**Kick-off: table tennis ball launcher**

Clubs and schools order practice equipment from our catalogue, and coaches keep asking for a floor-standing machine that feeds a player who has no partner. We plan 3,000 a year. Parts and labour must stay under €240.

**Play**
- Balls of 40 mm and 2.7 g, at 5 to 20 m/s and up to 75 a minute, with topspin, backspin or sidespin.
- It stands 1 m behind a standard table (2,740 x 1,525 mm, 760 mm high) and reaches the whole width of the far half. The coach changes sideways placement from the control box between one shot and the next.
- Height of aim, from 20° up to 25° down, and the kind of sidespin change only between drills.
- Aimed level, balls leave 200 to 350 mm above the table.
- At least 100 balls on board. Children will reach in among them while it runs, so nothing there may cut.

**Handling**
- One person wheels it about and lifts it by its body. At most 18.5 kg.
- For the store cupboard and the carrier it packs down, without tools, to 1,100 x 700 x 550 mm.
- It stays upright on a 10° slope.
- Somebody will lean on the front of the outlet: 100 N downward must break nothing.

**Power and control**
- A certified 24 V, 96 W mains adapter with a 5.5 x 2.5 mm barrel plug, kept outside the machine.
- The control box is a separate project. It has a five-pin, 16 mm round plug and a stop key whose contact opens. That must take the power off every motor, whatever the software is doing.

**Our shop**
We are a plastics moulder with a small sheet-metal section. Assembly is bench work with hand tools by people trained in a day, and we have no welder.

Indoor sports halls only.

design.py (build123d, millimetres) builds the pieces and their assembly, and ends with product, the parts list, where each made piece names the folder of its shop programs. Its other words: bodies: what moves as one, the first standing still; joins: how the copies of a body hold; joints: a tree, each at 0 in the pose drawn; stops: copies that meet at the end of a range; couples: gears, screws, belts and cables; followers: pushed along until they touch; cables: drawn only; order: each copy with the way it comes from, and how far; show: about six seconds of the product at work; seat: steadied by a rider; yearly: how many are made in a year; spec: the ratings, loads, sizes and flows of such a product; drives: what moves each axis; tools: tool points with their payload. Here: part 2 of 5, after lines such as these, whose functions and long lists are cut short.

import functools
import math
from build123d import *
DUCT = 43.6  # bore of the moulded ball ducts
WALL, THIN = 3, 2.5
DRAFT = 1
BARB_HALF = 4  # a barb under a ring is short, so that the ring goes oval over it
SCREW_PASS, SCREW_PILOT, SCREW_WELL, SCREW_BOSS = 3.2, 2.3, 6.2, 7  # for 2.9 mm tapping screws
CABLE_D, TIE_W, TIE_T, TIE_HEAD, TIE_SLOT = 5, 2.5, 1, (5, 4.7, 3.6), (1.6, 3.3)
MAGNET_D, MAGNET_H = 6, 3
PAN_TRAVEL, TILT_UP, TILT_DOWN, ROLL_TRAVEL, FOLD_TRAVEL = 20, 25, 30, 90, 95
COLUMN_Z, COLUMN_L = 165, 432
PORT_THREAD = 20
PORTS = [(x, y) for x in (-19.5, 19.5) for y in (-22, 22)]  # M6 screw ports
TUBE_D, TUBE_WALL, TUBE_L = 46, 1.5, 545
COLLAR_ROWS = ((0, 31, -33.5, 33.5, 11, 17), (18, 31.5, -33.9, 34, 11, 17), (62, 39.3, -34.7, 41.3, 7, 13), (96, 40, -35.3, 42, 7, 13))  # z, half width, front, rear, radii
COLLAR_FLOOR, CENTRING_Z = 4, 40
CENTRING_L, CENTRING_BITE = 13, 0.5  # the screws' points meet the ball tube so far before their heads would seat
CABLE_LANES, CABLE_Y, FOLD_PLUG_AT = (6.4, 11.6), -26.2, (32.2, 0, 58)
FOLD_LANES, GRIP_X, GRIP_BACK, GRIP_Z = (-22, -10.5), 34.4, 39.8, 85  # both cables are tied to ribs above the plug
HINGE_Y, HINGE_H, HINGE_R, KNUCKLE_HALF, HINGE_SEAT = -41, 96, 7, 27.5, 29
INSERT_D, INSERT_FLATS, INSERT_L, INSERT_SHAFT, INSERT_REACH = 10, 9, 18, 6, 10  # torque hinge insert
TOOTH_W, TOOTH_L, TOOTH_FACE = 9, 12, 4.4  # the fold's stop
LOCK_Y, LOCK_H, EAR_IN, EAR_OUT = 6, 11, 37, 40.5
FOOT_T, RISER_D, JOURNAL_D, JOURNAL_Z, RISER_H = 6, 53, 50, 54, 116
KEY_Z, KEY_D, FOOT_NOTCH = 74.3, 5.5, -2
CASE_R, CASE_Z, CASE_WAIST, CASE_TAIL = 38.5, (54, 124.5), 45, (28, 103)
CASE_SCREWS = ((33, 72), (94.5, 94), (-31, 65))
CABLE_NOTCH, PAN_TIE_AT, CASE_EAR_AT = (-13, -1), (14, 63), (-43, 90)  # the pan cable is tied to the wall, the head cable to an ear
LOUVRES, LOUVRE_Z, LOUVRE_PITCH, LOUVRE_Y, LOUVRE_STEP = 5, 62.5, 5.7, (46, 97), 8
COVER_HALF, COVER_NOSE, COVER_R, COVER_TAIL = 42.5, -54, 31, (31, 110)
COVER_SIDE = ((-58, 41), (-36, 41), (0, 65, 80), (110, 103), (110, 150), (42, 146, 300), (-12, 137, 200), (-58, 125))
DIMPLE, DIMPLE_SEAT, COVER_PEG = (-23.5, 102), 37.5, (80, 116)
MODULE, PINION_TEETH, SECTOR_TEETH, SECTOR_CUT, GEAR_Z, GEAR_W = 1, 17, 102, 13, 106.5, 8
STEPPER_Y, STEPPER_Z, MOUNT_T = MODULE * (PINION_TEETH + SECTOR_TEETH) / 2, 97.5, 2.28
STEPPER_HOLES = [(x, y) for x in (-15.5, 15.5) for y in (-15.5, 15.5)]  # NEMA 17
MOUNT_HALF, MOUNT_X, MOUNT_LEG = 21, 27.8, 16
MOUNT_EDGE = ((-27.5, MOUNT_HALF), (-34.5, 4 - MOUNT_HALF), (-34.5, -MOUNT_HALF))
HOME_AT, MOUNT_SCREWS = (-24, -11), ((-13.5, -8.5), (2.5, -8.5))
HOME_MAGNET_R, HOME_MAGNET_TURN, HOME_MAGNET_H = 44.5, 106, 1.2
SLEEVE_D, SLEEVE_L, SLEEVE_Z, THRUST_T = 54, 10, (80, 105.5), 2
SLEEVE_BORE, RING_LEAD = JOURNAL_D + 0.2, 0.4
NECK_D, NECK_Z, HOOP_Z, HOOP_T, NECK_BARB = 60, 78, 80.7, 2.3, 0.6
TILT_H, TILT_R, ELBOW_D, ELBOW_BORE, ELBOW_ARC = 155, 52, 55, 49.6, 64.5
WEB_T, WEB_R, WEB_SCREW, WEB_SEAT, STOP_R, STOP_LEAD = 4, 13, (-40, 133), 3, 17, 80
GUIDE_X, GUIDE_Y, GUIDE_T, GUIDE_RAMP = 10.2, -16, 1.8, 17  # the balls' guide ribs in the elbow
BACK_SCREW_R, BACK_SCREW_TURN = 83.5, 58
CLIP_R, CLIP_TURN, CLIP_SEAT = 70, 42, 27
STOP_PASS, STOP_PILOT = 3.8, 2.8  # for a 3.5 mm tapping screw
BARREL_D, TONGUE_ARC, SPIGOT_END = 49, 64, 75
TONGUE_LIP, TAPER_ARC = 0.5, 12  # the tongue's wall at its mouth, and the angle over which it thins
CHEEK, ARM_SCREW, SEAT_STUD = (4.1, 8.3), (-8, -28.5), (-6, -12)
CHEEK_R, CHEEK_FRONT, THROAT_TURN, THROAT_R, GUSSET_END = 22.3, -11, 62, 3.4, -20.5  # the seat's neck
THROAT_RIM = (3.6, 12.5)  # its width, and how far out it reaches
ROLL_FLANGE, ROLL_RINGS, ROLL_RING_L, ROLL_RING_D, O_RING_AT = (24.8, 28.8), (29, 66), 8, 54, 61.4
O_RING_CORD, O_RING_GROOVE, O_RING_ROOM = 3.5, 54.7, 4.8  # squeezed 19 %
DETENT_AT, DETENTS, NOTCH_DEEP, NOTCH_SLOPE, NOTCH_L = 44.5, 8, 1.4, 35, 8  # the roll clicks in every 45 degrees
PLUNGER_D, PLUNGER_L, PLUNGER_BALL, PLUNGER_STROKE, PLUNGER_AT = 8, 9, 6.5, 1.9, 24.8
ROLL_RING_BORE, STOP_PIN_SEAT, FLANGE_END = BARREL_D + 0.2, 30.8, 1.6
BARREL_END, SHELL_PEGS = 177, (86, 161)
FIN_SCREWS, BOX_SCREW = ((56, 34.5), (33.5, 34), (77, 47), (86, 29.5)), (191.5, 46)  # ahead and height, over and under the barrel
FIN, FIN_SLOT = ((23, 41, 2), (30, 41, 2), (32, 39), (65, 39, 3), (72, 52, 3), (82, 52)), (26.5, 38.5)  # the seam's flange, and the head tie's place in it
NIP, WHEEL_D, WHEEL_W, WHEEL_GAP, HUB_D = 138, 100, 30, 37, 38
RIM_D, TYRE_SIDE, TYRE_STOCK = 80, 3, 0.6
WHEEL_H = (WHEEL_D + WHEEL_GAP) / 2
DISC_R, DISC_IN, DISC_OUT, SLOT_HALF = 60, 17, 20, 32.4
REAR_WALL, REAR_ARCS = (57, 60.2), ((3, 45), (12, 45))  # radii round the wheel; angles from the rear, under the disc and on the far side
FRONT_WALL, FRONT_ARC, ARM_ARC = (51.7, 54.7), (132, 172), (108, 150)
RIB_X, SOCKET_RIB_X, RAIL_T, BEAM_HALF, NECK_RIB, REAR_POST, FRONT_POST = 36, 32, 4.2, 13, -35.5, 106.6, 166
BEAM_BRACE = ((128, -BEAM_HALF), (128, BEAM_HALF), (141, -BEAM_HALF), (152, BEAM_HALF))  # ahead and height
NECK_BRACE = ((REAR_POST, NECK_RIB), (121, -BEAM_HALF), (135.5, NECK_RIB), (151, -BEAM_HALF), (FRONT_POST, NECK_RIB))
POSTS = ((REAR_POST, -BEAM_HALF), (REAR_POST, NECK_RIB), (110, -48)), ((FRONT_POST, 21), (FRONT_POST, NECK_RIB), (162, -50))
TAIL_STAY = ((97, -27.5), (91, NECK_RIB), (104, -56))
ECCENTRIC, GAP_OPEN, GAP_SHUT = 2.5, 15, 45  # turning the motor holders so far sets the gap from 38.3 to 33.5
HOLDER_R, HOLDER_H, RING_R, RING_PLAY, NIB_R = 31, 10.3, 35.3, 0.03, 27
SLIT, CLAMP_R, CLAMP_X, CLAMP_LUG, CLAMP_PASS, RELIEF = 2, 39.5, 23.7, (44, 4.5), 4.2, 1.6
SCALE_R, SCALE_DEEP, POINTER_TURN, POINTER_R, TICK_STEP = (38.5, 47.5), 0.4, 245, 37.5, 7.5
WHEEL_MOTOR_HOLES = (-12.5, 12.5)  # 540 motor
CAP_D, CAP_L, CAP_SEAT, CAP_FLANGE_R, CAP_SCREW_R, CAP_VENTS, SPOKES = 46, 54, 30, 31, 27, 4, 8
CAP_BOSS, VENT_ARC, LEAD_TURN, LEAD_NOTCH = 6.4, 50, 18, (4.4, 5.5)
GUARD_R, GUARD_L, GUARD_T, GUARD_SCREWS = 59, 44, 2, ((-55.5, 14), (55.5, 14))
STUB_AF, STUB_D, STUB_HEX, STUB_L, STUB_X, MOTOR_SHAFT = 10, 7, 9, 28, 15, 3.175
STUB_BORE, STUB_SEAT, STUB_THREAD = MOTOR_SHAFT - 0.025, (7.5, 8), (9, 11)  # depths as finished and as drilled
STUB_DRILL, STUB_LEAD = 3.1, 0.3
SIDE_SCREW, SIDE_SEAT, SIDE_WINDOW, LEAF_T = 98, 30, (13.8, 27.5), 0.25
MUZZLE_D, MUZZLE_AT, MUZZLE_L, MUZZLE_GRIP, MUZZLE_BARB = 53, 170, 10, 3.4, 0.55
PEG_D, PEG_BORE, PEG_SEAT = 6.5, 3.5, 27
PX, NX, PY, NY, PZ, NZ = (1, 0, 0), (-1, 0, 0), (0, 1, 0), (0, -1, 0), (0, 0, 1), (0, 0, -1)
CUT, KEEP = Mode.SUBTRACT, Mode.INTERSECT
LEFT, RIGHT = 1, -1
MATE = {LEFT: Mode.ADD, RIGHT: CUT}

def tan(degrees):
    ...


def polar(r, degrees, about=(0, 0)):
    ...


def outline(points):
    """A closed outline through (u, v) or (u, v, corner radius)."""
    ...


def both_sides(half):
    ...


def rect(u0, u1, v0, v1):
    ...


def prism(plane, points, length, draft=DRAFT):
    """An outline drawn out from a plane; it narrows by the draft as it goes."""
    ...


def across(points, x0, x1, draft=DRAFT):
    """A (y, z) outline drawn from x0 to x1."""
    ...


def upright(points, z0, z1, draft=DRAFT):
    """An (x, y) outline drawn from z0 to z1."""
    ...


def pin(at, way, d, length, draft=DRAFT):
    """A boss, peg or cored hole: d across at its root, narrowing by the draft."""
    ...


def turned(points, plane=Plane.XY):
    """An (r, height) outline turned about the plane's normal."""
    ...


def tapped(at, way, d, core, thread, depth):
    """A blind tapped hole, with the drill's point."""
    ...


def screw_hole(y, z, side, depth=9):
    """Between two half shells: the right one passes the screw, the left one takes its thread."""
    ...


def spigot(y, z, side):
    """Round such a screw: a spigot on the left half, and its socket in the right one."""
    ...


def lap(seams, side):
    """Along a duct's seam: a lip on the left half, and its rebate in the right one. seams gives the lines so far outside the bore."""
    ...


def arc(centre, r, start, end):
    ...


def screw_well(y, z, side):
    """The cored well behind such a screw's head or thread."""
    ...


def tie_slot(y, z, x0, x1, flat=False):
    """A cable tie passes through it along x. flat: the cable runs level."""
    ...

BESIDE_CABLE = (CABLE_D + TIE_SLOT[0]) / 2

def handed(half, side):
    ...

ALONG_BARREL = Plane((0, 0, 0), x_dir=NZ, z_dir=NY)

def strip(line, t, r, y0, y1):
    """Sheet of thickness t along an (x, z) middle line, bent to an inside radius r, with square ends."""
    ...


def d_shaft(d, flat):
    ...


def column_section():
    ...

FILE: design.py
def make_column():
    with BuildPart() as column:
        extrude(column_section(), COLUMN_L)
        add([pin((x, y, z), way, 6, PORT_THREAD, 0) for x, y in PORTS for z, way in ((0, PZ), (COLUMN_L, NZ))], mode=CUT)
    return column.part


def collar_body(inset, floor=0):
    with BuildPart() as body:
        for z, half, front, rear, r_front, r_rear in COLLAR_ROWS:
            with BuildSketch(Plane.XY.offset(max(z, floor))):
                add(outline(both_sides([(half - inset, front + inset, r_front - inset), (half - inset, rear - inset, r_rear - inset)])))
        loft(ruled=True)
    return body.part


CENTRING_SEAT = TUBE_D / 2 + CENTRING_L - CENTRING_BITE
CENTRING_WAYS = (NX, NY, PX)
CENTRING_RIBS = ((0, 29, 14, FOLD_PLUG_AT[2]), (180, 29, 14, CENTRING_Z + 4), (270, TUBE_D / 2 + 1.5, COLLAR_FLOOR - 1, CENTRING_Z + 4))  # turn, reach, foot, top


def insert_section(out):
    with BuildSketch() as section:
        Circle(INSERT_D / 2 + out)
        RegularPolygon(INSERT_FLATS / 2 + out, 6, major_radius=False, mode=KEEP)
    return section.sketch


def collar_side_holes(way):
    """What a side core forms: the centring screw's hole and seat, the hinge insert's socket, the fold knob's hole, and the cable tie's slots."""
    out = Vector(way)
    holes = [pin(out * (TUBE_D / 2 + 1) + (0, 0, CENTRING_Z), way, 2.6, 20, -0.6), pin(out * CENTRING_SEAT + (0, 0, CENTRING_Z), way, 7.4, 8, -3)]
    if way != NY:
        holes.append(pin(out * KNUCKLE_HALF + (0, HINGE_Y, HINGE_H), way, INSERT_SHAFT + 0.6, 15, -0.6))
        holes.append(extrude(Plane(out * HINGE_SEAT + (0, HINGE_Y, HINGE_H), x_dir=PY, z_dir=way) * insert_section(-0.02), INSERT_L + 4))
    if way == NX:
        holes.append(pin((1 - EAR_IN, LOCK_Y, HINGE_H + LOCK_H), NX, 6.2, 10, -0.6))
    if way == PX:
        holes += [tie_slot(y, GRIP_Z, GRIP_BACK - WALL - 0.5, 45) for y in (FOLD_LANES[0] - BESIDE_CABLE, FOLD_LANES[1] + BESIDE_CABLE)]
    return holes


LEDGE_Z = 80


def collar_throat():
    """The gap between the hinge lugs."""
    return upright(rect(-KNUCKLE_HALF - 0.1, KNUCKLE_HALF + 0.1, -52, -30), LEDGE_Z, 110, -0.6)


def make_collar():
    """It caps the column, centres the ball tube, and carries the riser's hinge and lock."""
    y, z, lock = HINGE_Y, HINGE_H, HINGE_H + LOCK_H
    with BuildPart() as lug:
        add(across(((-27, 72), (-32, 74), polar(HINGE_R, 215, (y, z)), (y, z), (-27, z)), KNUCKLE_HALF - 2, EAR_OUT, 0))
        add(pin((KNUCKLE_HALF - 2, y, z), PX, 2 * HINGE_R, HINGE_SEAT + INSERT_L + 0.5 - KNUCKLE_HALF + 2, 0))  # as long as the insert
        add(across(((y, z), (-8, z), polar(HINGE_R, 78, (y, z))), EAR_IN, EAR_OUT, 0))
        add(upright(rect(KNUCKLE_HALF + 2.6, EAR_OUT - 2.4, -50, -34.6), 74, z - HINGE_R), mode=CUT)  # cored from below
    with BuildPart() as ear:  # the fold knob's stud passes through it
        add(across(((-12, z - 6), (22, z - 6), (24, z), (15, lock + 8, 5), (-5, lock + 8, 5), (-14, z)), -EAR_OUT, -EAR_IN + 1, 0))
    with BuildPart() as ribs:  # the riser's foot stands on them
        for x in (-9, 9):
            add(upright(rect(x - 1.9, x + 1.9, 27, 45), 1, z - FOOT_T, 0.6))
        for turn, reach, foot, top in CENTRING_RIBS:  # these give the centring screws their thread; the front one keeps the cables off its screw
            add(Rot(0, 0, turn) * upright(rect(reach, 45, -3.4, 3.4), foot, top, 0.6))
        for lane in FOLD_LANES:  # the tie draws the cables against these
            add(upright(rect(GRIP_X - 0.6, 45, lane - 1.7, lane + 1.7), 30, GRIP_Z + 3, 0.6))
        add(collar_body(WALL / 2), mode=KEEP)
    with BuildPart() as collar:
        add(collar_body(0))
        add([lug.part, lug.part.mirror(Plane.YZ), ear.part])
        add(across(((-32, 74), (-37.5, LEDGE_Z), (-32, LEDGE_Z)), -KNUCKLE_HALF, KNUCKLE_HALF, 0))
        add([pin(Vector(way) * 33 + (0, 0, CENTRING_Z), way, 7.4, CENTRING_SEAT - 33, 0) for way in CENTRING_WAYS])
        add(collar_body(WALL, COLLAR_FLOOR), mode=CUT)
        add([collar_throat(), upright(rect(-EAR_IN, EAR_IN, -32, 30), z, 120, -0.6)], mode=CUT)
        add(ribs.part)
        pad = across(((y + TOOTH_FACE - 0.08, LEDGE_Z - 1), (y + TOOTH_FACE + 0.03, z - FOOT_T - 0.5), (-32.4, z - FOOT_T - 0.5), (-32.2, LEDGE_Z - 1)),
            KNUCKLE_HALF - TOOTH_W, KNUCKLE_HALF + 1, 0) & upright(rect(KNUCKLE_HALF - TOOTH_W, 40, -45, -25), LEDGE_Z - 1, z, 0.6)
        add([pad, pad.mirror(Plane.YZ)])  # folded, the riser's teeth rest on them
        add(pin(FOLD_PLUG_AT, NZ, SCREW_PILOT + 0.1, 10, 0.6), mode=CUT)
        for x in (-11, 11):
            add(upright(rect(x - 8.5, x + 8.5, -40, -32.3), -1, 30), mode=CUT)
        add([pin((x, y, 0), PZ, d, COLLAR_FLOOR, -DRAFT) for x, y, d in [(0, 0, TUBE_D + 0.3), *[(*p, 6.4) for p in PORTS]]], mode=CUT)
        add(upright([(*p, 1) for p in rect(CABLE_LANES[0] - 2.7, CABLE_LANES[1] + 2.7, CABLE_Y - 2.7, -15)], 0, COLLAR_FLOOR, -DRAFT), mode=CUT)  # cable way
        for way in CENTRING_WAYS:
            add(collar_side_holes(way), mode=CUT)
    return collar.part


RISER_BORE = [(0, -FOOT_T), (23, -FOOT_T), (21.5, RISER_H), (0, RISER_H)]


def lock_core():
    """The cored pilot for the fold knob's thread."""
    return pin((-60, LOCK_Y, LOCK_H), PX, 5.2, 40, 0.8)


def fold_tooth():
    """Its underside stands upright at the end of the fold."""
    hinge = (HINGE_Y, 0)
    heel = polar(TOOTH_FACE, -FOLD_TRAVEL, hinge)
    tip = polar(TOOTH_L, -90 - FOLD_TRAVEL, heel)
    return heel, tip, (tip[0] - 0.2, 0), polar(HINGE_R - 0.2, 125, hinge), hinge


@functools.cache
def riser_casting():
    edge, tooth_draft = EAR_IN - 0.3, both_sides([(TOOTH_W / 2 - 0.28, -8), (TOOTH_W / 2, 0), (TOOTH_W / 2 - 0.28, 8)])
    with BuildPart() as knuckle:
        add(pin((-KNUCKLE_HALF, HINGE_Y, 0), PX, 2 * HINGE_R, 2 * KNUCKLE_HALF, 0))
        add(across(((HINGE_Y, -FOOT_T), (-31, -FOOT_T), (-31, 0), (HINGE_Y + 4, 5), (HINGE_Y, 5)), -KNUCKLE_HALF, KNUCKLE_HALF, 0))
        for x in (-KNUCKLE_HALF, KNUCKLE_HALF - TOOTH_W):
            add(across(fold_tooth(), x, x + TOOTH_W, 0) & prism(Plane.XZ, [(x + TOOTH_W / 2 + u, v) for u, v in tooth_draft], 60, 0))
        add(prism(Plane.XZ, both_sides([(KNUCKLE_HALF - 0.28, -8), (KNUCKLE_HALF, 0), (KNUCKLE_HALF - 0.28, 8)]), 60, 0), mode=KEEP)
    with BuildPart() as riser:
        notch = [(KNUCKLE_HALF, -34.5), (KNUCKLE_HALF, FOOT_NOTCH, 3), (edge, FOOT_NOTCH, 2)]  # the cables rise beside it
        add(upright([*notch, (edge, 38, 11), (-edge, 38, 11), (-edge, -25), (-KNUCKLE_HALF, -30), (-KNUCKLE_HALF, -34.5)], 0, -FOOT_T, 2))
        add(pin((0, 0, 0), PZ, RISER_D, RISER_H, 0.55))
        add(upright([(-14.5, -27, 1), (14.5, -27, 1), (14.5, -15), (-14.5, -15)], 0, 32))
        add(knuckle.part)
        for x in (-14, 0, 14):  # pockets between the knuckles
            add(upright(rect(x - 4.5, x + 4.5, HINGE_Y - 4, HINGE_Y + 5), -HINGE_R - 1, INSERT_SHAFT / 2 + 0.5, 3), mode=CUT)
        add(across(((LOCK_Y - 6.5, 0), (LOCK_Y + 6.5, 0), (LOCK_Y + 6, LOCK_H + 6, 5.5), (LOCK_Y - 6, LOCK_H + 6, 5.5)),
            -edge, -20, 0) & upright(rect(-edge, 0, -20, 30), 0, 20))
        add(upright(rect(-33, -26.5, LOCK_Y - 3.5, LOCK_Y + 3.5), -FOOT_T - 1, 4, 3), mode=CUT)
        add(lock_core(), mode=CUT)
        add(turned(RISER_BORE), mode=CUT)
    return riser.part


def make_riser():
    """The journal carries the elbow; the cross hole keys the pan case."""
    with BuildPart() as riser:
        add(riser_casting())
        r = JOURNAL_D / 2
        add(turned([(r, JOURNAL_Z), (30, JOURNAL_Z), (30, RISER_H), (r - 0.5, RISER_H), (r, RISER_H - 0.5)]), mode=CUT)
        add([pin((side * 40, HINGE_Y, 0), (-side, 0, 0), INSERT_SHAFT, 40 - KNUCKLE_HALF + INSERT_REACH + 2, 0) for side in (LEFT, RIGHT)], mode=CUT)
        add(pin((-40, LOCK_Y, LOCK_H), PX, 6, 25, 0), mode=CUT)
        add(pin((-40, 0, KEY_Z), PX, KEY_D, 80, 0), mode=CUT)
    return riser.part


# ================================================================ Pan unit
def case_plan(inset):
    r, (tail_x, tail_y) = CASE_R - inset, CASE_TAIL
    with BuildSketch() as plan:
        add(outline(both_sides([(r, 0), (r, CASE_WAIST, 60), (tail_x - inset, tail_y - inset, 5 - inset), (0, tail_y + 0.6 - inset)])))
        Circle(r)
    return plan.sketch


def case_body(inset, start=0):
    low, high, tail = CASE_Z[0] + inset, CASE_Z[1] - inset, CASE_TAIL[1] + 2
    with BuildPart() as body:
        extrude(Pos(0, 0, low - 1) * case_plan(inset), high - low + 2)
        add(across(((-50, low), (tail - 10 - 0.4 * inset, low), (tail + 5, low + 15 + 0.4 * inset), (tail + 5, high), (-50, high)), start, 50, 0.6), mode=KEEP)
    return body.part


def case_cuts(side):
    """What the outer half of the mould forms right through the wall."""
    slots = [(LOUVRE_Z + k * LOUVRE_PITCH, LOUVRE_Y[0] + k * LOUVRE_STEP) for k in range(LOUVRES)]
    ties = [tie_slot(PAN_TIE_AT[0], PAN_TIE_AT[1] + h * BESIDE_CABLE, CASE_R - WALL, 40, True) for h in (-1, 1)] * (side == LEFT)
    return [*[across(rect(y, LOUVRE_Y[1], z, z + 2.2), 24, 40, -0.6) for z, y in slots], pin((26, *COVER_PEG), PX, 4.2, 10, 0), *ties]


def case_notches(side):
    """Openings for the riser, the elbow and the cable."""
    low, high = CASE_Z
    notches = [pin((0, 0, low - 1), PZ, JOURNAL_D + 0.1, 5, 0), pin((0, 0, high - 4), PZ, ELBOW_D + 1, 5, 0)]
    return notches + [upright([(0, CABLE_NOTCH[0]), (32.5, CABLE_NOTCH[0] + 0.6, 4), (32.5, CABLE_NOTCH[1] - 0.6, 4), (0, CABLE_NOTCH[1])], low - 1, low + 4, 0)] * (side == LEFT)


def make_case_half(side):
    """It grips the riser's journal. The pan motor's plate is screwed to the left half, and its far edge lies in a groove of the right one."""
    low, high = CASE_Z
    mount_screws, front, foot = [(STEPPER_Y + y, STEPPER_Z + z) for y, z in MOUNT_SCREWS], STEPPER_Y - MOUNT_HALF, STEPPER_Z - MOUNT_LEG
    with BuildPart() as ribs:
        add(across(rect(-40, 20 if side == LEFT else 27, KEY_Z - 1.3, KEY_Z + 1.3), 40, 0, 0.6))  # the cable passes behind the left one
        if side == LEFT:  # the plate's leg stands on the ledge, and the rib ahead of it sets the gears' mesh
            add([across(rect(front + 2, front + 28, foot - 2.1, foot + 0.1), 38, 24, 0.6), across(rect(front - 2.1, front + 0.1, foot - 2, STEPPER_Z - 3), 38, 24, 0.6)])
            add([pin((38, y, z), NX, 10.4, 38 - MOUNT_X, 0.6) for y, z in mount_screws])
        else:
            for z in (STEPPER_Z - 2.3, STEPPER_Z + MOUNT_T - 0.1):
                add(across(rect(STEPPER_Y + 3, STEPPER_Y + 18, z, z + 2.4), 34, 24, 2.5))
        add([pin((0, y, z), PX, 9.4, 40, -0.6) for y, z in CASE_SCREWS])
        add(across(rect(-42, CASE_SCREWS[2][0], CASE_SCREWS[2][1] - 4.2, CASE_SCREWS[2][1] + 4.2), 0, 25, -0.6))
        add(pin((0, 0, low), PZ, JOURNAL_D + 0.1, high - low, 0), mode=CUT)
        add(pin((40, 0, KEY_Z), NX, KEY_D + 0.2, 17.5, 0.5))  # keys it to the journal
        add(pin((33, *DIMPLE), NX, SCREW_BOSS, 5))
        add(case_body(THIN / 2), mode=KEEP)
    with BuildPart() as half:
        add(case_body(0))
        add(case_body(THIN, -1), mode=CUT)
        add(ribs.part)
        add(pin((DIMPLE_SEAT - THIN, *DIMPLE), NX, SCREW_BOSS, 7, -DRAFT))
        add(pin((DIMPLE_SEAT - THIN, *DIMPLE), NX, SCREW_PILOT + 0.1, 9, 0.6), mode=CUT)
        if side == LEFT:
            y, z = CASE_EAR_AT
            add(across([(1 - CASE_R, z - 7), (y - CABLE_D / 2, z - 4, 2), (y - CABLE_D / 2, z + 4, 2), (1 - CASE_R, z + 7)], 0, THIN, 0))
            add(tie_slot(y + BESIDE_CABLE, z, 0, THIN), mode=CUT)
            for y, z in mount_screws:
                add([pin((MOUNT_X, y, z), PX, SCREW_PASS, THIN, 0), pin((MOUNT_X + THIN, y, z), PX, SCREW_WELL, 12, -0.6)], mode=CUT)
        add(case_notches(side), mode=CUT)
        add(case_cuts(side), mode=CUT)
        for y, z in CASE_SCREWS:
            add(spigot(y, z, side), mode=MATE[side])
            add([screw_hole(y, z, side), screw_well(y, z, side)], mode=CUT)
    return handed(half.part, side)


def make_pan_case_left():
    return make_case_half(LEFT)


def make_pan_case_right():
    return make_case_half(RIGHT)


def cover_body(inset):
    half, nose, (tail_x, tail_y) = COVER_HALF - inset, COVER_NOSE + inset, COVER_TAIL
    plan = [(0, nose), (half, nose + half * tan(4), COVER_R - inset), (half, CASE_WAIST, 60), (tail_x - 1 - inset, tail_y + 6 + inset)]
    return upright(both_sides(plan), 30 - inset, 160 + inset, 0)


def dimple(out):
    y, z = DIMPLE
    return turned([(0, -out), (4 + 0.4 * out, -out), (11.4 + 1.7 * out, 5.5), (0, 5.5)], Plane((DIMPLE_SEAT, y, z), z_dir=PX))


@functools.cache
def cover_half():
    with BuildPart() as half:
        add(cover_body(0))
        add(cover_body(THIN), mode=CUT)
        add(across(COVER_SIDE, 0, 50), mode=KEEP)
        add(dimple(THIN) & cover_body(THIN / 2))
        add(pin((35, *COVER_PEG), NX, 4, 6))
        add([dimple(0), pin((30, *DIMPLE), PX, SCREW_PASS, 10, 0)], mode=CUT)
    return half.part


def make_pan_cover_left():
    return cover_half()


def make_pan_cover_right():
    return handed(cover_half(), RIGHT)


def make_stepper_plate():
    t = MOUNT_T
    with BuildPart() as plate:
        add(strip([(-40, t / 2), (MOUNT_X - t / 2, t / 2), (MOUNT_X - t / 2, -MOUNT_LEG)], t, t, -MOUNT_HALF, MOUNT_HALF))
        add(upright([(40, -MOUNT_HALF), (40, MOUNT_HALF), *MOUNT_EDGE], -MOUNT_LEG, t, 0), mode=KEEP)
        with BuildSketch():
            Circle(22.2 / 2)  # NEMA 17 pilot
            with Locations(*STEPPER_HOLES):
                Circle(3.4 / 2)
            with Locations(HOME_AT):
                Circle(3 / 2)
        extrude(amount=t, mode=CUT)
        add([pin((MOUNT_X, y, z), NX, 3, t, 0) for y, z in MOUNT_SCREWS], mode=CUT)
    return plate.part


def gear_teeth(teeth, count, first):
    """The outline of count involute teeth of 20 degrees, the first one centred on the angle given."""
    pitch = MODULE * teeth / 2
    base, tip, root = pitch * math.cos(math.radians(20)), pitch + MODULE, pitch - 1.25 * MODULE
    involute = lambda r: math.degrees(math.tan(math.acos(base / r)) - math.acos(base / r))
    half = lambda r: 90 / teeth - math.degrees(0.05 * MODULE / pitch) + involute(pitch) - involute(max(r, base))
    start = max(base, root)
    with BuildSketch() as gear:
        with BuildLine():
            last = None
            for k in range(count):
                at = first + 360 * k / teeth
                rise, fall = ([polar(r, at + s * half(r)) for r in (start, pitch, tip)] for s in (-1, 1))
                feet = [polar(root, at + s * half(start)) for s in (-1, 1)]
                if last:
                    Line(last, feet[0])
                if start > root:
                    Line(feet[0], rise[0])
                    Line(fall[0], feet[1])
                ThreePointArc(*rise)
                Line(rise[2], fall[2])
                ThreePointArc(*fall)
                last = feet[1]
            Polyline(last, *([] if count == teeth else [(0, 0)]), polar(root, first - half(start)))
        make_face()
    return gear.sketch


def make_pinion():
    """The shaft's flat drives it. Its hub ends under the case's roof, which keeps it on."""
    hub = CASE_Z[1] - THIN - 0.6 - GEAR_Z - GEAR_W
    with BuildPart() as pinion:
        extrude(gear_teeth(PINION_TEETH, PINION_TEETH, 180 / PINION_TEETH - 90), GEAR_W)
        add(pin((0, 0, GEAR_W), PZ, 9.2, hub))
        extrude(d_shaft(4.96, 4.46), GEAR_W, mode=CUT)  # 5 mm D shaft
        add(pin((0, 0, GEAR_W), PZ, 5.3, hub, -DRAFT), mode=CUT)
    return pinion.part


NECK_KEY = 4
HOOP_L = GEAR_Z - HOOP_Z
HOOP_R = NECK_D / 2 - HOOP_L * tan(0.6)  # the neck tapers with the hoop's draft


def make_sector():
    """Its hoop holds the halves of the elbow's neck together over both sleeves."""
    span, r = 360 * (SECTOR_CUT - 1) / SECTOR_TEETH, NECK_D / 2
    with BuildPart() as sector:
        extrude(gear_teeth(SECTOR_TEETH, SECTOR_CUT, 90 - span / 2), GEAR_W)
        add([pin((0, 0, 0), PZ, NECK_D + 7, GEAR_W), pin((0, 0, 0), NZ, NECK_D + 2 * HOOP_T, HOOP_L, 0.6)])
        for a0, a1 in ((90 - span / 2 + 3, 88), (92, 90 + span / 2 - 3)):
            add(upright([(*polar(radius, a), 1) for radius, a in ((r + 4, a0), (47, a0), (47, a1), (r + 4, a1))], GEAR_W, THIN), mode=CUT)
        at = polar(HOME_MAGNET_R, HOME_MAGNET_TURN)  # the home sensor's magnet is glued into this cup
        add(pin((*at, 1), PZ, MAGNET_D + 3.4, GEAR_W - 1))
        add(pin((*at, HOME_MAGNET_H), PZ, MAGNET_D + 0.1, GEAR_W, -0.6), mode=CUT)
        add([pin((0, 0, -HOOP_L), PZ, 2 * HOOP_R + 0.06, HOOP_L + GEAR_W, -0.6),
            upright(rect(-NECK_KEY / 2 - 0.05, NECK_KEY / 2 + 0.05, -r - 1.6, 0), 0, GEAR_W, -0.6)], mode=CUT)
    return sector.part


def ring(outside, bore, length):
    """A plain bearing, with its lead-in at z = 0."""
    a, b, lead = bore / 2, outside / 2, RING_LEAD
    return turned([(a + lead, 0), (b, 0), (b, length), (a, length), (a, lead)])


def make_pan_sleeve():
    """It runs greased on the riser's journal."""
    return ring(SLEEVE_D, SLEEVE_BORE, SLEEVE_L)


def make_thrust_washer():
    with BuildPart() as washer:
        with BuildSketch():
            Circle(SLEEVE_D / 2 - 0.2)
            Circle(DUCT / 2, mode=CUT)
        extrude(amount=THRUST_T)
    return washer.part


def torus_arc(d, centre, start, sweep):
    """A length of tube of the tilt joint's radius, from an angle above the rearward direction."""
    plane = Plane(Pos(0, *centre) * Rot(start, 0, 0))
    with BuildPart() as tube:
        with BuildSketch(plane):
            with Locations((0, TILT_R)):
                Circle(d / 2, mode=Mode.ADD)
        revolve(axis=Axis((0, *centre), PX), revolution_arc=sweep)
    return tube.part


def mouth_bevel(mouth, d, long=3.2):
    """The lead-in at a tube's end; the plane's normal points out of it."""
    return turned([(0, 1), (d / 2 - 0.8, 1), (d / 2 - 0.8, 0), (d / 2 - 4, -long), (0, -long)], mouth)


TILT_AXIS = (-TILT_R, TILT_H)
BACK_SCREW = polar(BACK_SCREW_R, BACK_SCREW_TURN, TILT_AXIS)
ELBOW_MOUTH = Plane(Pos(0, *polar(TILT_R, ELBOW_ARC, TILT_AXIS)) * Rot(ELBOW_ARC, 0, 0))


RELIEF_TURN = THROAT_TURN - TILT_UP
ELBOW_CLIP_AT = polar(CLIP_R, CLIP_TURN, TILT_AXIS)


def mouth_relief():
    """The mouth is cut back on the inside of the bend, and makes room for the seat's neck when the head is raised."""
    corners = ((20, RELIEF_TURN), (31.6, RELIEF_TURN, 2), (32.4, ELBOW_ARC + 3), (20, ELBOW_ARC + 3))
    return across([(*polar(r, a, TILT_AXIS), *corner) for r, a, *corner in corners], 0, ELBOW_D / 2, -DRAFT)


def ball_guide(foot):
    """The bore is wide for the seat's tongue. Below the tongue a rib in each half narrows it to the duct's size, and keeps the balls on the outside of the bend."""
    start, wall, top = math.sqrt((DUCT / 2) ** 2 - GUIDE_Y ** 2), DUCT / 2 - 2, TILT_H - 0.5
    edge = ((start, foot), (wall, foot), (wall, TILT_H), (GUIDE_X, TILT_H), (GUIDE_X, foot + GUIDE_RAMP))
    with BuildPart() as rib:
        add(across(rect(GUIDE_Y - GUIDE_T, GUIDE_Y, foot - 1, top), wall, GUIDE_X - 1, 0.6))
        add(prism(Plane.XZ, edge, ELBOW_D / 2, 0), mode=KEEP)
    return rib.part

def make_elbow_half(side):
    """Its neck turns on the riser, and its web carries the tilt pivot."""
    r, seat, shoulder = NECK_D / 2, SLEEVE_D / 2 + 0.02, RISER_H + THRUST_T
    low, high = SLEEVE_Z
    stop, top = GEAR_Z + GEAR_W, low + SLEEVE_L
    sector_seat = [(HOOP_R, HOOP_Z), (r, GEAR_Z), (r, stop), (r + 1.2, stop + 0.15), (r + 1.2, stop + 1), (r, stop + 2.5)]  # it ends at a collar
    barb = [(seat + 1, NECK_Z + 0.1), (HOOP_R - 0.5, NECK_Z + 0.1), (HOOP_R + NECK_BARB, HOOP_Z - 0.6), (HOOP_R + NECK_BARB, HOOP_Z - 0.2), (seat + 1, HOOP_Z - 0.2)]
    outside = [(HOOP_R - 0.5, NECK_Z), (HOOP_R, NECK_Z + 1.5), *sector_seat, (r, shoulder + 1), (ELBOW_D / 2, shoulder + 3.3), (ELBOW_D / 2, TILT_H)]
    thrust_lip = [(ELBOW_BORE / 2, shoulder + 5), (DUCT / 2, shoulder + 2), (DUCT / 2, shoulder + 0.5), (seat - 1.2, shoulder)]
    upper_groove = [(seat, shoulder), (seat, high), (seat - 1, high - 0.2), (seat - 1, high - 1.5), (seat, high - 2.5)]
    lower_groove = [(seat, top + 2.5), (seat - 1, top + 1.5), (seat - 1, top + 0.2), (seat, top), (seat, low), (seat - 1, low - 0.2)]
    inside = [(ELBOW_BORE / 2, TILT_H), *thrust_lip, *upper_groove, *lower_groove, (seat - 1, NECK_Z + 0.4), (seat - 0.4, NECK_Z)]
    with BuildPart() as half:
        add(torus_arc(ELBOW_D, TILT_AXIS, 0, ELBOW_ARC))
        add(mouth_relief(), mode=CUT)
        with BuildSketch(Plane.YZ):
            add(outline([(-25, shoulder + 8), (-47, shoulder + 8, 3), polar(WEB_R, -100, TILT_AXIS), polar(WEB_R, ELBOW_ARC, TILT_AXIS),
                (*polar(26, ELBOW_ARC, TILT_AXIS), 2), polar(26.8, RELIEF_TURN + 12, TILT_AXIS), polar(26.8, RELIEF_TURN - 2, TILT_AXIS), (-20, TILT_H + 10)]))
            with Locations(TILT_AXIS):
                Circle(WEB_R)
        extrude(amount=WEB_T, taper=DRAFT)
        lug = [polar(BACK_SCREW_R + out, BACK_SCREW_TURN + turn, TILT_AXIS) for out, turn in ((-6, -4), (4.6, -3.1), (4.6, 3.1), (-6, 4))]
        add(across([lug[0], (*lug[1], 4), (*lug[2], 4), lug[3]], 0, WEB_SEAT))  # under the shell's tail
        add([torus_arc(ELBOW_BORE, TILT_AXIS, 0, ELBOW_ARC + 5), pin((0, 0, shoulder), PZ, ELBOW_BORE + 1, TILT_H - shoulder, 0)], mode=CUT)
        add(turned(outside + inside))
        add(ball_guide(shoulder + 2))
        add(turned(barb) & across(rect(-40, 40, NECK_Z - 1, HOOP_Z + 1), 0, BARB_HALF + 2))
        add(across(rect(-r - 1.4, 1 - r, GEAR_Z + 0.5, stop + 0.5), 0, NECK_KEY / 2, 0))  # key for the sector
        if side == LEFT:
            add([pin((0, *WEB_SCREW), PX, SCREW_BOSS, 7), pin((0, *BACK_SCREW), PX, SCREW_BOSS - 0.4, 7)])
            add(pin((CLIP_SEAT, *ELBOW_CLIP_AT), NX, SCREW_BOSS, 12, -DRAFT) - torus_arc(ELBOW_BORE + 1, TILT_AXIS, 0, ELBOW_ARC))  # for the head cable's clip
            add(pin((CLIP_SEAT, *ELBOW_CLIP_AT), NX, SCREW_PILOT + 0.1, 7.2, 0.6), mode=CUT)
        else:
            add(pin((WEB_SEAT, *WEB_SCREW), PX, SCREW_WELL, WEB_T, -DRAFT), mode=CUT)
        add([pin((0, *TILT_AXIS), PX, 6.15, WEB_T, 0.6), mouth_bevel(ELBOW_MOUTH, ELBOW_D)], mode=CUT)
        with BuildSketch(Plane.YZ):  # the stop screw runs in this slot
            with BuildLine(mode=Mode.PRIVATE) as path:
                CenterArc(TILT_AXIS, STOP_R, 90 - TILT_UP - STOP_LEAD + 0.5, TILT_UP + TILT_DOWN - 1)
            SlotArc(path.wire(), STOP_PASS)
        extrude(amount=WEB_T, taper=0.6, mode=CUT)
        split(bisect_by=Plane.YZ)
        back = lambda out: [Edge.make_line((ELBOW_BORE / 2 + out, shoulder + 8), (ELBOW_BORE / 2 + out, TILT_H - 2)),
            arc(TILT_AXIS, TILT_R + ELBOW_BORE / 2 + out, 1, BACK_SCREW_TURN - 5)]
        add([lap(back, side), spigot(*WEB_SCREW, side), spigot(*BACK_SCREW, side)], mode=MATE[side])
        add([screw_hole(*WEB_SCREW, side), screw_hole(*BACK_SCREW, side)], mode=CUT)
    return handed(half.part, side)


def make_elbow_left():
    return make_elbow_half(LEFT)


def make_elbow_right():
    return make_elbow_half(RIGHT)


# ================================================================ Head
PIVOT = (0, -TILT_R)
STOP_SCREW = polar(STOP_R, 90 - STOP_LEAD, PIVOT)
KNOB_SEAT, NUT_SEAT = 10, CHEEK[1]
THROAT = polar(CHEEK_R + THROAT_R - 0.1, THROAT_TURN, PIVOT)
TONGUE_MOUTH = Plane(Pos(0, *polar(TILT_R, 90 - TONGUE_ARC, PIVOT)) * Rot(270 - TONGUE_ARC, 0, 0))


def seat_cheek():
    """Its neck is 19 deep between a round throat, into which the elbow's wall runs, and a gusset."""
    back = [polar(CHEEK_R, a, PIVOT) for a in (90 - STOP_LEAD, 28, 45, THROAT_TURN)] + [polar(30.5, THROAT_TURN, PIVOT)]
    with BuildSketch() as cheek:
        add(outline([polar(WEB_R, -148, PIVOT), PIVOT, *back, (0, -21), (GUSSET_END, -21), (GUSSET_END, -26.5, 1), (CHEEK_FRONT, -32.5, 5)]))
        with Locations(PIVOT):
            Circle(WEB_R)
        with Locations(STOP_SCREW):
            Circle(5.4)
        with Locations(THROAT):
            Circle(THROAT_R, mode=CUT)
    return cheek.sketch


def throat_rim():
    """A rib along the neck's rear edge, which is in tension when the head is leant on."""
    wide, reach = THROAT_RIM
    with BuildPart() as rim:
        with BuildSketch(Plane.YZ.offset(CHEEK[1] - 0.5)):
            SlotArc(arc(THROAT, THROAT_R + wide / 2 + 0.15, THROAT_TURN + 55, THROAT_TURN + 180), wide)
            SlotArc(arc(PIVOT, CHEEK_R - wide / 2 - 0.45, 90 - STOP_LEAD + 14, THROAT_TURN), wide)
        extrude(amount=reach - CHEEK[1] + 0.5, taper=DRAFT)
    return rim.part


def roll_notch(turn):
    """A vee along the spigot, for a detent's ball; turn counts from the side."""
    floor, half = BARREL_D / 2 - NOTCH_DEEP, 3 / tan(NOTCH_SLOPE)
    return Rot(0, turn, 0) * prism(Plane.XZ.offset(DETENT_AT - NOTCH_L / 2), [(floor, 0), (floor + 3, -half), (floor + 3, half)], NOTCH_L, 0)


def tongue_taper():
    """The queue presses each ball against the outside of the bend, where a blunt lip would wedge it; so the tongue thins to a fine one along a shallow ramp."""
    lip = BARREL_D / 2 - TONGUE_LIP
    with BuildPart() as taper:
        for turn in (-1, TAPER_ARC / 3, 2 * TAPER_ARC / 3, TAPER_ARC + 1):
            with BuildSketch(Plane(Pos(0, *PIVOT) * Rot(90 - TONGUE_ARC + turn, 0, 0))), Locations((0, TILT_R)):
                Circle(lip - (lip - DUCT / 2) * turn / TAPER_ARC)
        loft()
    return taper.part


def make_seat_half(side):
    """Its tongue slides inside the elbow, its cheek lies on the elbow's web, and the barrel rolls on its spigot."""
    r, (a, b), (y, z) = BARREL_D / 2, ROLL_FLANGE, ARM_SCREW
    with BuildPart() as half:
        extrude(Plane.YZ.offset(CHEEK[0]) * seat_cheek(), CHEEK[1] - CHEEK[0], taper=DRAFT)
        add(throat_rim())
        under = [polar(TILT_R - r - 0.2, turn, PIVOT) for turn in (THROAT_TURN + 4, 78, 90)]  # between the cheeks
        boss = [(y + 3.3, -24.8), (y + 3.3, z - 3.3, 3), (y - 3.3, z - 3.3, 3), (y - 3.3, -24.8)]
        add(across([(0, -22), polar(30, THROAT_TURN + 4, PIVOT), *under, *boss, (GUSSET_END + 0.2, -24.8), (GUSSET_END + 0.2, -22)], CHEEK[0], 0))
        tube = turned([(0, 0), (r, 0), (r, SPIGOT_END - 1), (r - 0.7, SPIGOT_END - 0.3), (r - 2, SPIGOT_END), (0, SPIGOT_END)], ALONG_BARREL)
        add([torus_arc(BARREL_D, PIVOT, 90 - TONGUE_ARC, TONGUE_ARC), tube, pin((15, *SEAT_STUD), PX, 6, r - 15)])
        if side == RIGHT:  # a half flange keeps the barrel on, and its ends stop the roll
            add(turned([(0, a), (r, a), (ROLL_RING_D / 2, a + 0.3), (ROLL_RING_D / 2, b - 0.3), (r, b), (0, b)],
                ALONG_BARREL) & across(rect(-50, 0, -40, 40), FLANGE_END, 40, 0))
            add(pin((CHEEK[1], *PIVOT), PX, 16, KNOB_SEAT - CHEEK[1]))
        else:
            add([pin((CHEEK[1], *PIVOT), PX, 17, 5), pin((CHEEK[1], *STOP_SCREW), PX, SCREW_BOSS + 1, 4)])
            add(across([polar(5.85, a, PIVOT) for a in range(0, 360, 60)], NUT_SEAT, NUT_SEAT + 6, -0.6), mode=CUT)
        add([torus_arc(DUCT, PIVOT, 85 - TONGUE_ARC, TONGUE_ARC + 5), pin((0, 0, 0), NY, DUCT, SPIGOT_END, 0), tongue_taper()], mode=CUT)
        add([roll_notch(turn) for turn in range(-90, 91, 360 // DETENTS)], mode=CUT)
        add([screw_hole(*ARM_SCREW, side), pin((0, *PIVOT), PX, 6.3, 15, 0.6)], mode=CUT)
        add(pin((CHEEK[0], *STOP_SCREW), PX, STOP_PASS if side == RIGHT else STOP_PILOT + 0.1, 9, 0.6), mode=CUT)
        split(bisect_by=Plane.YZ)
        seams = lambda out: [arc(PIVOT, TILT_R + DUCT / 2 + out, 104 - TONGUE_ARC, 88),
            *[Edge.make_line((-first, h * (DUCT / 2 + out)), (-last, h * (DUCT / 2 + out))) for start, h in ((2, 1), (22, -1))
                for first, last in ((start, DETENT_AT - NOTCH_L), (DETENT_AT + NOTCH_L, SPIGOT_END - 5))]]
        add(lap(seams, side), mode=MATE[side])
    return handed(half.part, side)


def make_seat_left():
    return make_seat_half(LEFT)


def make_seat_right():
    return make_seat_half(RIGHT)


def make_roll_ring():
    return ring(ROLL_RING_D, ROLL_RING_BORE, ROLL_RING_L)


WHEEL_AXIS = (-NIP, -WHEEL_H)
RING_AXIS = (ECCENTRIC - NIP, -WHEEL_H)
RING = Plane((DISC_IN, *RING_AXIS), x_dir=PY, z_dir=PX)  # its x axis points to the rear
RING_H = CAP_SEAT - DISC_IN - 0.1
CLAMP_SCREW = (CLAMP_X, RING_AXIS[0] - CLAMP_R, -WHEEL_H - SLIT / 2 - CLAMP_LUG[1])
ROLL_STOP = sum(ROLL_FLANGE) / 2
SOCKET_R = ROLL_RING_D / 2 + 0.05


def ahead(points):
    return [(-p[0], *p[1:]) for p in points]


def side_window():
    """The ball leaf presses on its rear edge; on the other side the shot sensor looks through it."""
    return across(rect(-SIDE_SCREW - SIDE_WINDOW[1], -SIDE_SCREW - SIDE_WINDOW[0], -5, 5), 18, 30, -DRAFT)


def wheel_slot():
    return across(rect(-NIP - SLOT_HALF, SLOT_HALF - NIP, -40, 40), 0, DISC_IN)


def motor_disc():
    with BuildSketch() as disc:
        with Locations(WHEEL_AXIS):
            Circle(DISC_R)
            with Locations(*[(y, -z) for y, z in GUARD_SCREWS]):
                Circle(4)
        with Locations((-BOX_SCREW[0], -BOX_SCREW[1])):
            Circle(SCREW_BOSS / 2 + 0.3)
        add(outline([(y - NIP, z) for y, z in both_sides([(70, -140), (70, -30), (SLOT_HALF - 1, -26), (SLOT_HALF - 1, -14)])]), mode=KEEP)
        add(outline(rect(1 - SLOT_HALF - NIP, SLOT_HALF - 1 - NIP, -30, -14)))
        add(outline(rect(-NIP, 7 - REAR_POST, -30, 0.8 - BARREL_D / 2)))
    return disc.sketch


def round_wheel(section, angles, x0, x1):
    """A wall round the lower wheel, of an (r, x) section; its ends draw in from x0 to x1."""
    start, end = angles
    wedge = [WHEEL_AXIS, *[polar(2 * DISC_R, a, WHEEL_AXIS) for a in (start, end)]]
    return turned(section, Plane((0, *WHEEL_AXIS), x_dir=NZ, z_dir=PX)) & across(wedge, x0, x1, 0.6)


def upstand(radii, top):
    """The section of such a wall that stands on the seam."""
    (inner, outer), lean = radii, tan(0.6)
    return (inner - DISC_IN * lean, 0), (outer + DISC_IN * lean, 0), (outer - (top - DISC_IN) * lean, top), (inner + (top - DISC_IN) * lean, top)


def front_arm():
    """On the far side it ties the front wall to the barrel's side, and passes over the muzzle."""
    return round_wheel(upstand(FRONT_WALL, RIB_X), ARM_ARC, DISC_IN, RIB_X - 1).mirror(Plane.XY)


def rear_joint(near):
    """It joins the rear wall to the tube. Under the disc, its face toward the wheel draws off the core."""
    (inner, outer), front, rear = REAR_WALL, -REAR_POST - 1.8, -REAR_POST + 2.4
    foot, heel = [polar(r, REAR_ARCS[0][1] - 1, WHEEL_AXIS) for r in (inner + 0.4, outer + 0.4)], -0.5 - BARREL_D / 2
    with BuildPart() as joint:
        add(across([(front, -BEAM_HALF), (front, heel), (rear + 1.2, heel), *foot, (rear, -18.5), (rear, -BEAM_HALF)], 0, RIB_X, 0.6))
        add(wheel_slot(), mode=CUT)
        if near:
            add(across([(front, heel + 0.4), (rear + 1.4, heel + 0.4), polar(inner + 0.8, REAR_ARCS[0][1] - 1.5, WHEEL_AXIS), WHEEL_AXIS], 0, DISC_IN, 0.6), mode=CUT)
    return joint.part


def seam_fin():
    return across(ahead([(FIN[0][0], -SOCKET_R), *[(s, -h, *r) for s, h, *r in FIN], (88.5, -37), (100.5, -23), (SPIGOT_END, -23)]), 0, WALL, 0)


def near_walls():
    """Behind and ahead of the wheel, under this half's disc. They are screwed to the other half's far walls, so that both halves carry each motor."""
    lean, (s, h) = DISC_OUT * tan(0.6), BOX_SCREW
    turn = math.degrees(math.atan2(WHEEL_H - h, NIP - s))
    with BuildPart() as walls:
        inner, outer = REAR_WALL
        add(round_wheel([(inner + lean, 0), (outer + lean, 0), (outer, DISC_OUT), (inner, DISC_OUT)], REAR_ARCS[0], DISC_OUT, 0))
        inner, outer = FRONT_WALL
        add(round_wheel([(inner + lean, 0), (outer, 0), (outer + lean, DISC_IN), (inner, DISC_IN)], FRONT_ARC, DISC_IN, 0))
        add([pin((DISC_IN, -s, -h), NX, SCREW_BOSS + 0.3, DISC_IN, 0.6), side_rib(polar(outer - 0.7, turn, WHEEL_AXIS), (-s, -h), WALL, DISC_IN, 0)])
        add([rear_joint(True), seam_fin()])
    return walls.part


def far_walls():
    """The same walls round the other half's wheel."""
    with BuildPart() as walls:
        add([round_wheel(upstand(REAR_WALL, DISC_OUT), REAR_ARCS[1], 0, DISC_OUT), rear_joint(False), seam_fin()])
        add([round_wheel(upstand(FRONT_WALL, RIB_X), FRONT_ARC, 0, DISC_IN), pin((0, -BOX_SCREW[0], -BOX_SCREW[1]), PX, 9, WALL, 0)])
    return walls.part.mirror(Plane.XY)


def side_rib(a, b, t, foot=DISC_IN, top=RIB_X):
    with BuildPart() as rib:
        with BuildSketch(Plane.YZ.offset(foot)):
            SlotArc(Edge.make_line(a, b), t)
        extrude(amount=top - foot, taper=0.6)
    return rib.part


def disc_bracing():
    """A braced beam along the barrel's side, and a braced neck from it to the motor's ring."""
    rails = [((SPIGOT_END - 1, z), (FRONT_POST, z)) for z in (-BEAM_HALF, BEAM_HALF)]
    braces = [BEAM_BRACE, NECK_BRACE, (TAIL_STAY[1], (MUZZLE_AT + MUZZLE_L, NECK_RIB))]
    with BuildPart() as bracing:
        for lines, t, top in (((*rails, *POSTS), RAIL_T, RIB_X), (braces, WALL, RIB_X), ([TAIL_STAY], WALL + 0.4, CAP_SEAT - 1)):
            for line in lines:
                for a, b in zip(ahead(line), ahead(line[1:])):
                    add(side_rib(a, b, t, DISC_IN, top))
        for z in (-BEAM_HALF, BEAM_HALF):
            add(across(rect(-SPIGOT_END - 1, -ROLL_RINGS[0], z - 1.5, z + 1.5), DISC_OUT, SOCKET_RIB_X, 0.6))
        add(pin((0, *RING_AXIS), PX, 2 * RING_R - 5, RIB_X, -0.6), mode=CUT)
    return bracing.part


def ring_bore():
    """The motor holder's seat. Four nibs lie between the holder and its cap; the holder's screw bosses stop against them."""
    r, boss = HOLDER_R + RING_PLAY, math.degrees(math.asin(CAP_BOSS / 2 / CAP_SCREW_R))
    ends = [polar(HOLDER_R + 2, a) for a in (GAP_OPEN + boss, 90 - GAP_SHUT - boss)]
    with BuildPart() as bore:
        add(pin((0, 0, 0), PZ, 2 * r, RING_H, 0.6))
        with BuildSketch(Plane.XY.offset(HOLDER_H + 0.1)):
            with PolarLocations(0, 4):
                add(outline([(0, 0), *ends]))
            Circle(NIB_R, mode=CUT)
        extrude(amount=WALL, mode=CUT)
    return RING * bore.part


def ring_relief():
    """It frees a quarter of the ring, with its lug, from the disc."""
    reach, t = CLAMP_LUG
    with BuildPart() as relief:
        with BuildSketch():
            SlotArc(arc((0, 0), RING_R + RELIEF / 2 - 0.3, 185, 270), RELIEF + 0.6)
            add(outline([(*p, 1) for p in rect(-reach - RELIEF, 2 - RING_R, -SLIT / 2 - t - RELIEF, 0)]))
        extrude(amount=DISC_OUT - DISC_IN)
    return RING * relief.part


def clamp_ring():
    reach, t = CLAMP_LUG
    with BuildPart() as collar:
        add(pin((0, 0, 0), PZ, 2 * RING_R, RING_H, 0.6))
        add(upright([(*p, 1) for p in rect(-reach, -HOLDER_R, -SLIT / 2 - t, SLIT / 2 + t)], 0, RING_H, 0.6))
    return RING * collar.part


def ring_slit():
    return RING * upright(rect(-CLAMP_LUG[0] - 1, 1 - HOLDER_R, -SLIT / 2, SLIT / 2), 0, RING_H, -0.6)


def gap_scale():
    """A sunk field with engraved ticks. The cap's pointer is read against it: each tick is 0.3 mm on one wheel."""
    (inner, outer), first, face = SCALE_R, POINTER_TURN - GAP_SHUT, Plane.XY.offset(DISC_OUT - DISC_IN)
    with BuildPart() as field:
        with BuildSketch(face):
            Circle(outer)
            Circle(inner, mode=CUT)
            add(outline([(0, 0), *[polar(2 * outer, a) for a in (first - 3, POINTER_TURN + GAP_OPEN + 3)]]), mode=KEEP)
        extrude(amount=-SCALE_DEEP)
        with BuildSketch(face):
            for k in range(round((GAP_OPEN + GAP_SHUT) / TICK_STEP) + 1):
                with PolarLocations(inner + 1, 1, first + k * TICK_STEP):
                    Rectangle(3.5 if k % 2 else 6, 0.8, align=(Align.MIN, Align.CENTER))
        extrude(amount=-2 * SCALE_DEEP)
    return RING * field.part


@functools.cache
def barrel_moulding():
    """The left half, with the lower motor's disc. The same piece turned over is the right half.

    With both halves screwed together the motors first ring at about 160 Hz, and at 130 in damp nylon; the wheels' top speed is 100.
    """
    r, out, rib = BARREL_D / 2, SOCKET_R + 2.6, BARREL_D / 2 + 0.6
    groove, last = O_RING_GROOVE / 2, O_RING_AT + O_RING_ROOM / 2
    lands = ((ROLL_RINGS[0] + ROLL_RING_L + 0.2, SOCKET_R, SOCKET_R), (last - O_RING_ROOM - 2, SOCKET_R, groove), (last, groove, SOCKET_R))
    ribs = [s for a, before, after in lands for s in ((before, a), (rib, a + 0.2), (rib, a + 1.8), (after, a + 2))]
    lip = ROLL_FLANGE[0] - 0.2
    inside = [(rib, lip - 2.5), (rib, lip), (SOCKET_R, lip + 0.25), *ribs, (SOCKET_R, SPIGOT_END), (DUCT / 2 + 0.7, SPIGOT_END + 0.6),
        (DUCT / 2, SPIGOT_END + 2), (DUCT / 2, BARREL_END - 1), (DUCT / 2 + 1, BARREL_END)]
    neck, catch = r - MUZZLE_BARB - 0.05, MUZZLE_AT + MUZZLE_GRIP + 0.1
    shoulder = [(neck - 0.4, BARREL_END), (neck, BARREL_END - 1), (neck, MUZZLE_AT), (r + 1.2, MUZZLE_AT - 0.15), (r + 1.2, MUZZLE_AT - 0.8), (r, MUZZLE_AT - 2)]
    outside = [*shoulder, (r, NIP - SLOT_HALF - 4), (r + 1.2, SPIGOT_END + 3.6), (out, SPIGOT_END + 2.4), (out, lip - 2)]
    with BuildPart() as half:
        add(turned([(0, inside[0][1]), (rib, inside[0][1]), *outside[::-1], (0, BARREL_END)], ALONG_BARREL))
        add([pin((0, -DETENT_AT, 0), way, PLUNGER_D + 2 * THIN, PLUNGER_AT + PLUNGER_L + THIN, 0) for way in (PZ, NZ)])
        split(bisect_by=Plane.YZ)
        add(turned([(neck - 1, catch), (r, catch), (r, catch + 0.6), (neck - 1, BARREL_END)],
            ALONG_BARREL) & across(rect(-BARREL_END - 1, -MUZZLE_AT, -30, 30), 0, BARB_HALF))  # barbs for the muzzle
        add(wheel_slot(), mode=CUT)
        extrude(Plane.YZ.offset(DISC_IN) * motor_disc(), DISC_OUT - DISC_IN)
        for walls in (near_walls(), far_walls(), front_arm()):
            add(walls)
        add(ring_relief(), mode=CUT)
        add([disc_bracing(), clamp_ring()])
        add([ring_bore(), ring_slit(), gap_scale()], mode=CUT)
        add([pin((0, -s, -h), PX, SCREW_BOSS - 0.4, 8) for s, h in FIN_SCREWS])
        for s, h in (*FIN_SCREWS, BOX_SCREW):
            add(spigot(-s, -h, LEFT))
            add([spigot(-s, h, RIGHT), screw_hole(-s, h, RIGHT, WALL), screw_hole(-s, -h, LEFT)], mode=CUT)
        add(pin((DISC_OUT, -BOX_SCREW[0], -BOX_SCREW[1]), NX, 3.6, 9.5, 0.6), mode=CUT)
        add([pin((22, -s, 0), PX, PEG_D + 3.7, 10) for s in SHELL_PEGS])  # sockets for the shell's pegs
        add(pin((22, -SIDE_SCREW, 0), PX, SCREW_BOSS, SIDE_SEAT - 22))  # takes the ball leaf or the shot sensor
        add(pin((26, -ROLL_STOP, 0), PX, SCREW_BOSS + 0.6, STOP_PIN_SEAT - 26))
        add(turned([(0, inside[0][1] - 1), (rib, inside[0][1] - 1), *inside, (0, BARREL_END)], ALONG_BARREL), mode=CUT)
        for side, h in ((LEFT, 1), (RIGHT, -1)):
            add(lap(lambda out: [Edge.make_line((-SPIGOT_END - 6, h * (DUCT / 2 + out)), (SLOT_HALF + 8 - NIP, h * (DUCT / 2 + out)))], side), mode=MATE[side])
            add([pin((0, -DETENT_AT, 0), (0, 0, h), PLUNGER_D + 0.06, PLUNGER_AT + PLUNGER_L, 0), tie_slot(-FIN_SLOT[0], h * (FIN_SLOT[1] - BESIDE_CABLE), 0, WALL, True)], mode=CUT)
        for s in SHELL_PEGS:  # each peg stands on its socket's floor
            add([pin((PEG_SEAT, -s, 0), PX, PEG_D - 0.1, 10, -0.6), pin((PEG_SEAT, -s, 0), NX, PEG_BORE, 2.5)], mode=CUT)
        add([pin((20, -SIDE_SCREW, 0), PX, SCREW_PILOT - 0.1, 10, -0.6), pin((24, -ROLL_STOP, 0), PX, 3, 10, 0), side_window()], mode=CUT)
        add([pin((DISC_IN, y - NIP, -z - WHEEL_H), PX, SCREW_PASS, DISC_OUT - DISC_IN, 0) for y, z in GUARD_SCREWS], mode=CUT)
    return half.part


def make_barrel_half():
    with BuildPart() as half:
        add(barrel_moulding())
        add(pin(CLAMP_SCREW, PZ, CLAMP_PASS, SLIT + 2 * CLAMP_LUG[1], 0), mode=CUT)
    return half.part


def make_motor_holder():
    """The motor stands off its centre. With the ring's screw slack it is turned by its cap, and the wheel moves toward the ball or away."""
    cup, t, motor = DC_MOTOR_D / 2 + 0.15, DISC_OUT - DISC_IN, (-ECCENTRIC, 0)
    with BuildPart() as holder:
        add(pin((0, 0, 0), PZ, 2 * HOLDER_R, HOLDER_H, 0.6))
        chamfer(holder.edges().group_by(Axis.Z)[-1], 0.4)
        add(pin((0, 0, t), PZ, 2 * (HOLDER_R - WALL), HOLDER_H, -0.6), mode=CUT)
        add(pin((*motor, t), PZ, 2 * (cup + THIN), HOLDER_H - t, 0.6))
        with BuildSketch(Plane.XY.offset(t)):
            with PolarLocations(HOLDER_R - 8.5, SPOKES):
                Rectangle(14, THIN)
        extrude(amount=HOLDER_H - t, taper=DRAFT)
        add([pin((*polar(CAP_SCREW_R, a), t), PZ, CAP_BOSS + 0.2, CAP_SEAT - DISC_OUT, 0.6) for a in range(0, 360, 90)])
        add(turned([(0, t), (cup, t), (cup + 0.07, HOLDER_H - 0.6), (cup + 0.6, HOLDER_H), (0, HOLDER_H)], Plane((*motor, 0))), mode=CUT)
        add([pin((*polar(CAP_SCREW_R, a), CAP_SEAT - DISC_IN), NZ, SCREW_PILOT + 0.1, 10, 0.6) for a in range(0, 360, 90)], mode=CUT)
        with BuildSketch():
            with Locations(motor):
                Circle(13.1 / 2)  # centres the motor
                with Locations(*[(0, y) for y in WHEEL_MOTOR_HOLES]):
                    Circle(SCREW_PASS / 2)
            with Locations((-ECCENTRIC / 2, 0)), PolarLocations((HOLDER_R - WALL + cup + THIN) / 2, SPOKES, 180 / SPOKES):
                Circle(2)  # air for the motor
        extrude(amount=t, mode=CUT)
    return holder.part


def make_muzzle():
    """It snaps over the barrel's barbs, and holds the halves together."""
    r = BARREL_D / 2
    bore = [(r + 0.15, MUZZLE_L), (r + 0.05, MUZZLE_GRIP), (r - MUZZLE_BARB, MUZZLE_GRIP), (r - MUZZLE_BARB + 0.03, 0.6), (r - 0.15, 0)]
    with BuildPart() as muzzle:
        add(turned([(MUZZLE_D / 2 + 0.2, 0), (MUZZLE_D / 2, MUZZLE_L, 0.8), *bore]))
    return muzzle.part


LEAF = [(-5, 0), (8, 0), (22, -13.4), (25, -11.9)]  # along the barrel, and outward
LEAF_W, LEAF_R = 8, 1.5


def make_ball_leaf():
    """It holds the next ball back from the wheels until the feeder pushes."""
    with BuildPart() as leaf:
        add(strip([(x, z + LEAF_T / 2) for x, z in LEAF], LEAF_T, LEAF_R, -LEAF_W / 2, LEAF_W / 2))
        Cylinder(SCREW_PASS / 2, 2, mode=CUT)
    return leaf.part


def make_wheel_stub():
    with BuildPart() as stub:
        with BuildSketch():
            RegularPolygon(STUB_AF / 2, 6, major_radius=False)
        extrude(amount=STUB_HEX)
        r = STUB_D / 2 - 0.02
        add(turned([(0, STUB_HEX), (r, STUB_HEX), (r, STUB_L - 0.5), (r - 0.5, STUB_L), (0, STUB_L)]))
        add(tapped((0, 0, STUB_L), NZ, 4, 3.3, *STUB_THREAD), mode=CUT)
        (reamed, floor), bore = STUB_SEAT, STUB_BORE / 2  # pressed on the 3.175 shaft until this stands on the bore's flat floor
        add(turned([(0, 0), (bore + STUB_LEAD, 0), (bore, STUB_LEAD), (bore, reamed), (STUB_DRILL / 2, reamed), (STUB_DRILL / 2, floor), (0, floor)]), mode=CUT)
    return stub.part


HUB_END = STUB_L - STUB_X + 0.2


def hub_moulding():
    """Along z from the wheel's middle, away from the motor. The stub's hexagon drives it; the screw only keeps it on."""
    r, rim, w, seat = HUB_D / 2, RIM_D / 2, WHEEL_W / 2, STUB_HEX - STUB_X
    web = w - TYRE_SIDE
    with BuildPart() as hub:
        add(turned([(rim - 2, -w), (rim + 0.3, -w), (rim, web, 1), (r, web), (r - 0.05, w + 1), (r - 2.4, w + 1), (r - 2.8, seat + THIN), (6.1, seat + THIN), (5.9, HUB_END),
            (0, HUB_END), (0, 2 - w), (7.6, 2 - w), (7.8, seat), (r - 0.4, seat), (r - 0.1, web - THIN), (rim - 2.4, web - THIN)]))
        with BuildSketch(Plane.XY.offset(web - 1)):
            with PolarLocations((r + rim) / 2 - 1, 8):
                Rectangle(rim - r - 0.6, 2)
        extrude(amount=seat + 2 - web, taper=0.7)
        with BuildSketch(Plane.XY.offset(seat + 1)):
            with PolarLocations(11.3, 4):
                Rectangle(12.6, 2.2)
        extrude(amount=HUB_END - seat - 2, taper=0.7)
        add(upright([polar(5.8, a) for a in range(0, 360, 60)], seat, -w, -0.6), mode=CUT)
        add(pin((0, 0, seat), PZ, STUB_D - 0.6, HUB_END - seat, 0.6), mode=CUT)
    return hub.part


def make_wheel_hub():
    with BuildPart() as hub:
        add(hub_moulding())
        Cylinder(STUB_D / 2, 2 * WHEEL_W, mode=CUT)  # reamed, for the wheel to run true
    return hub.part
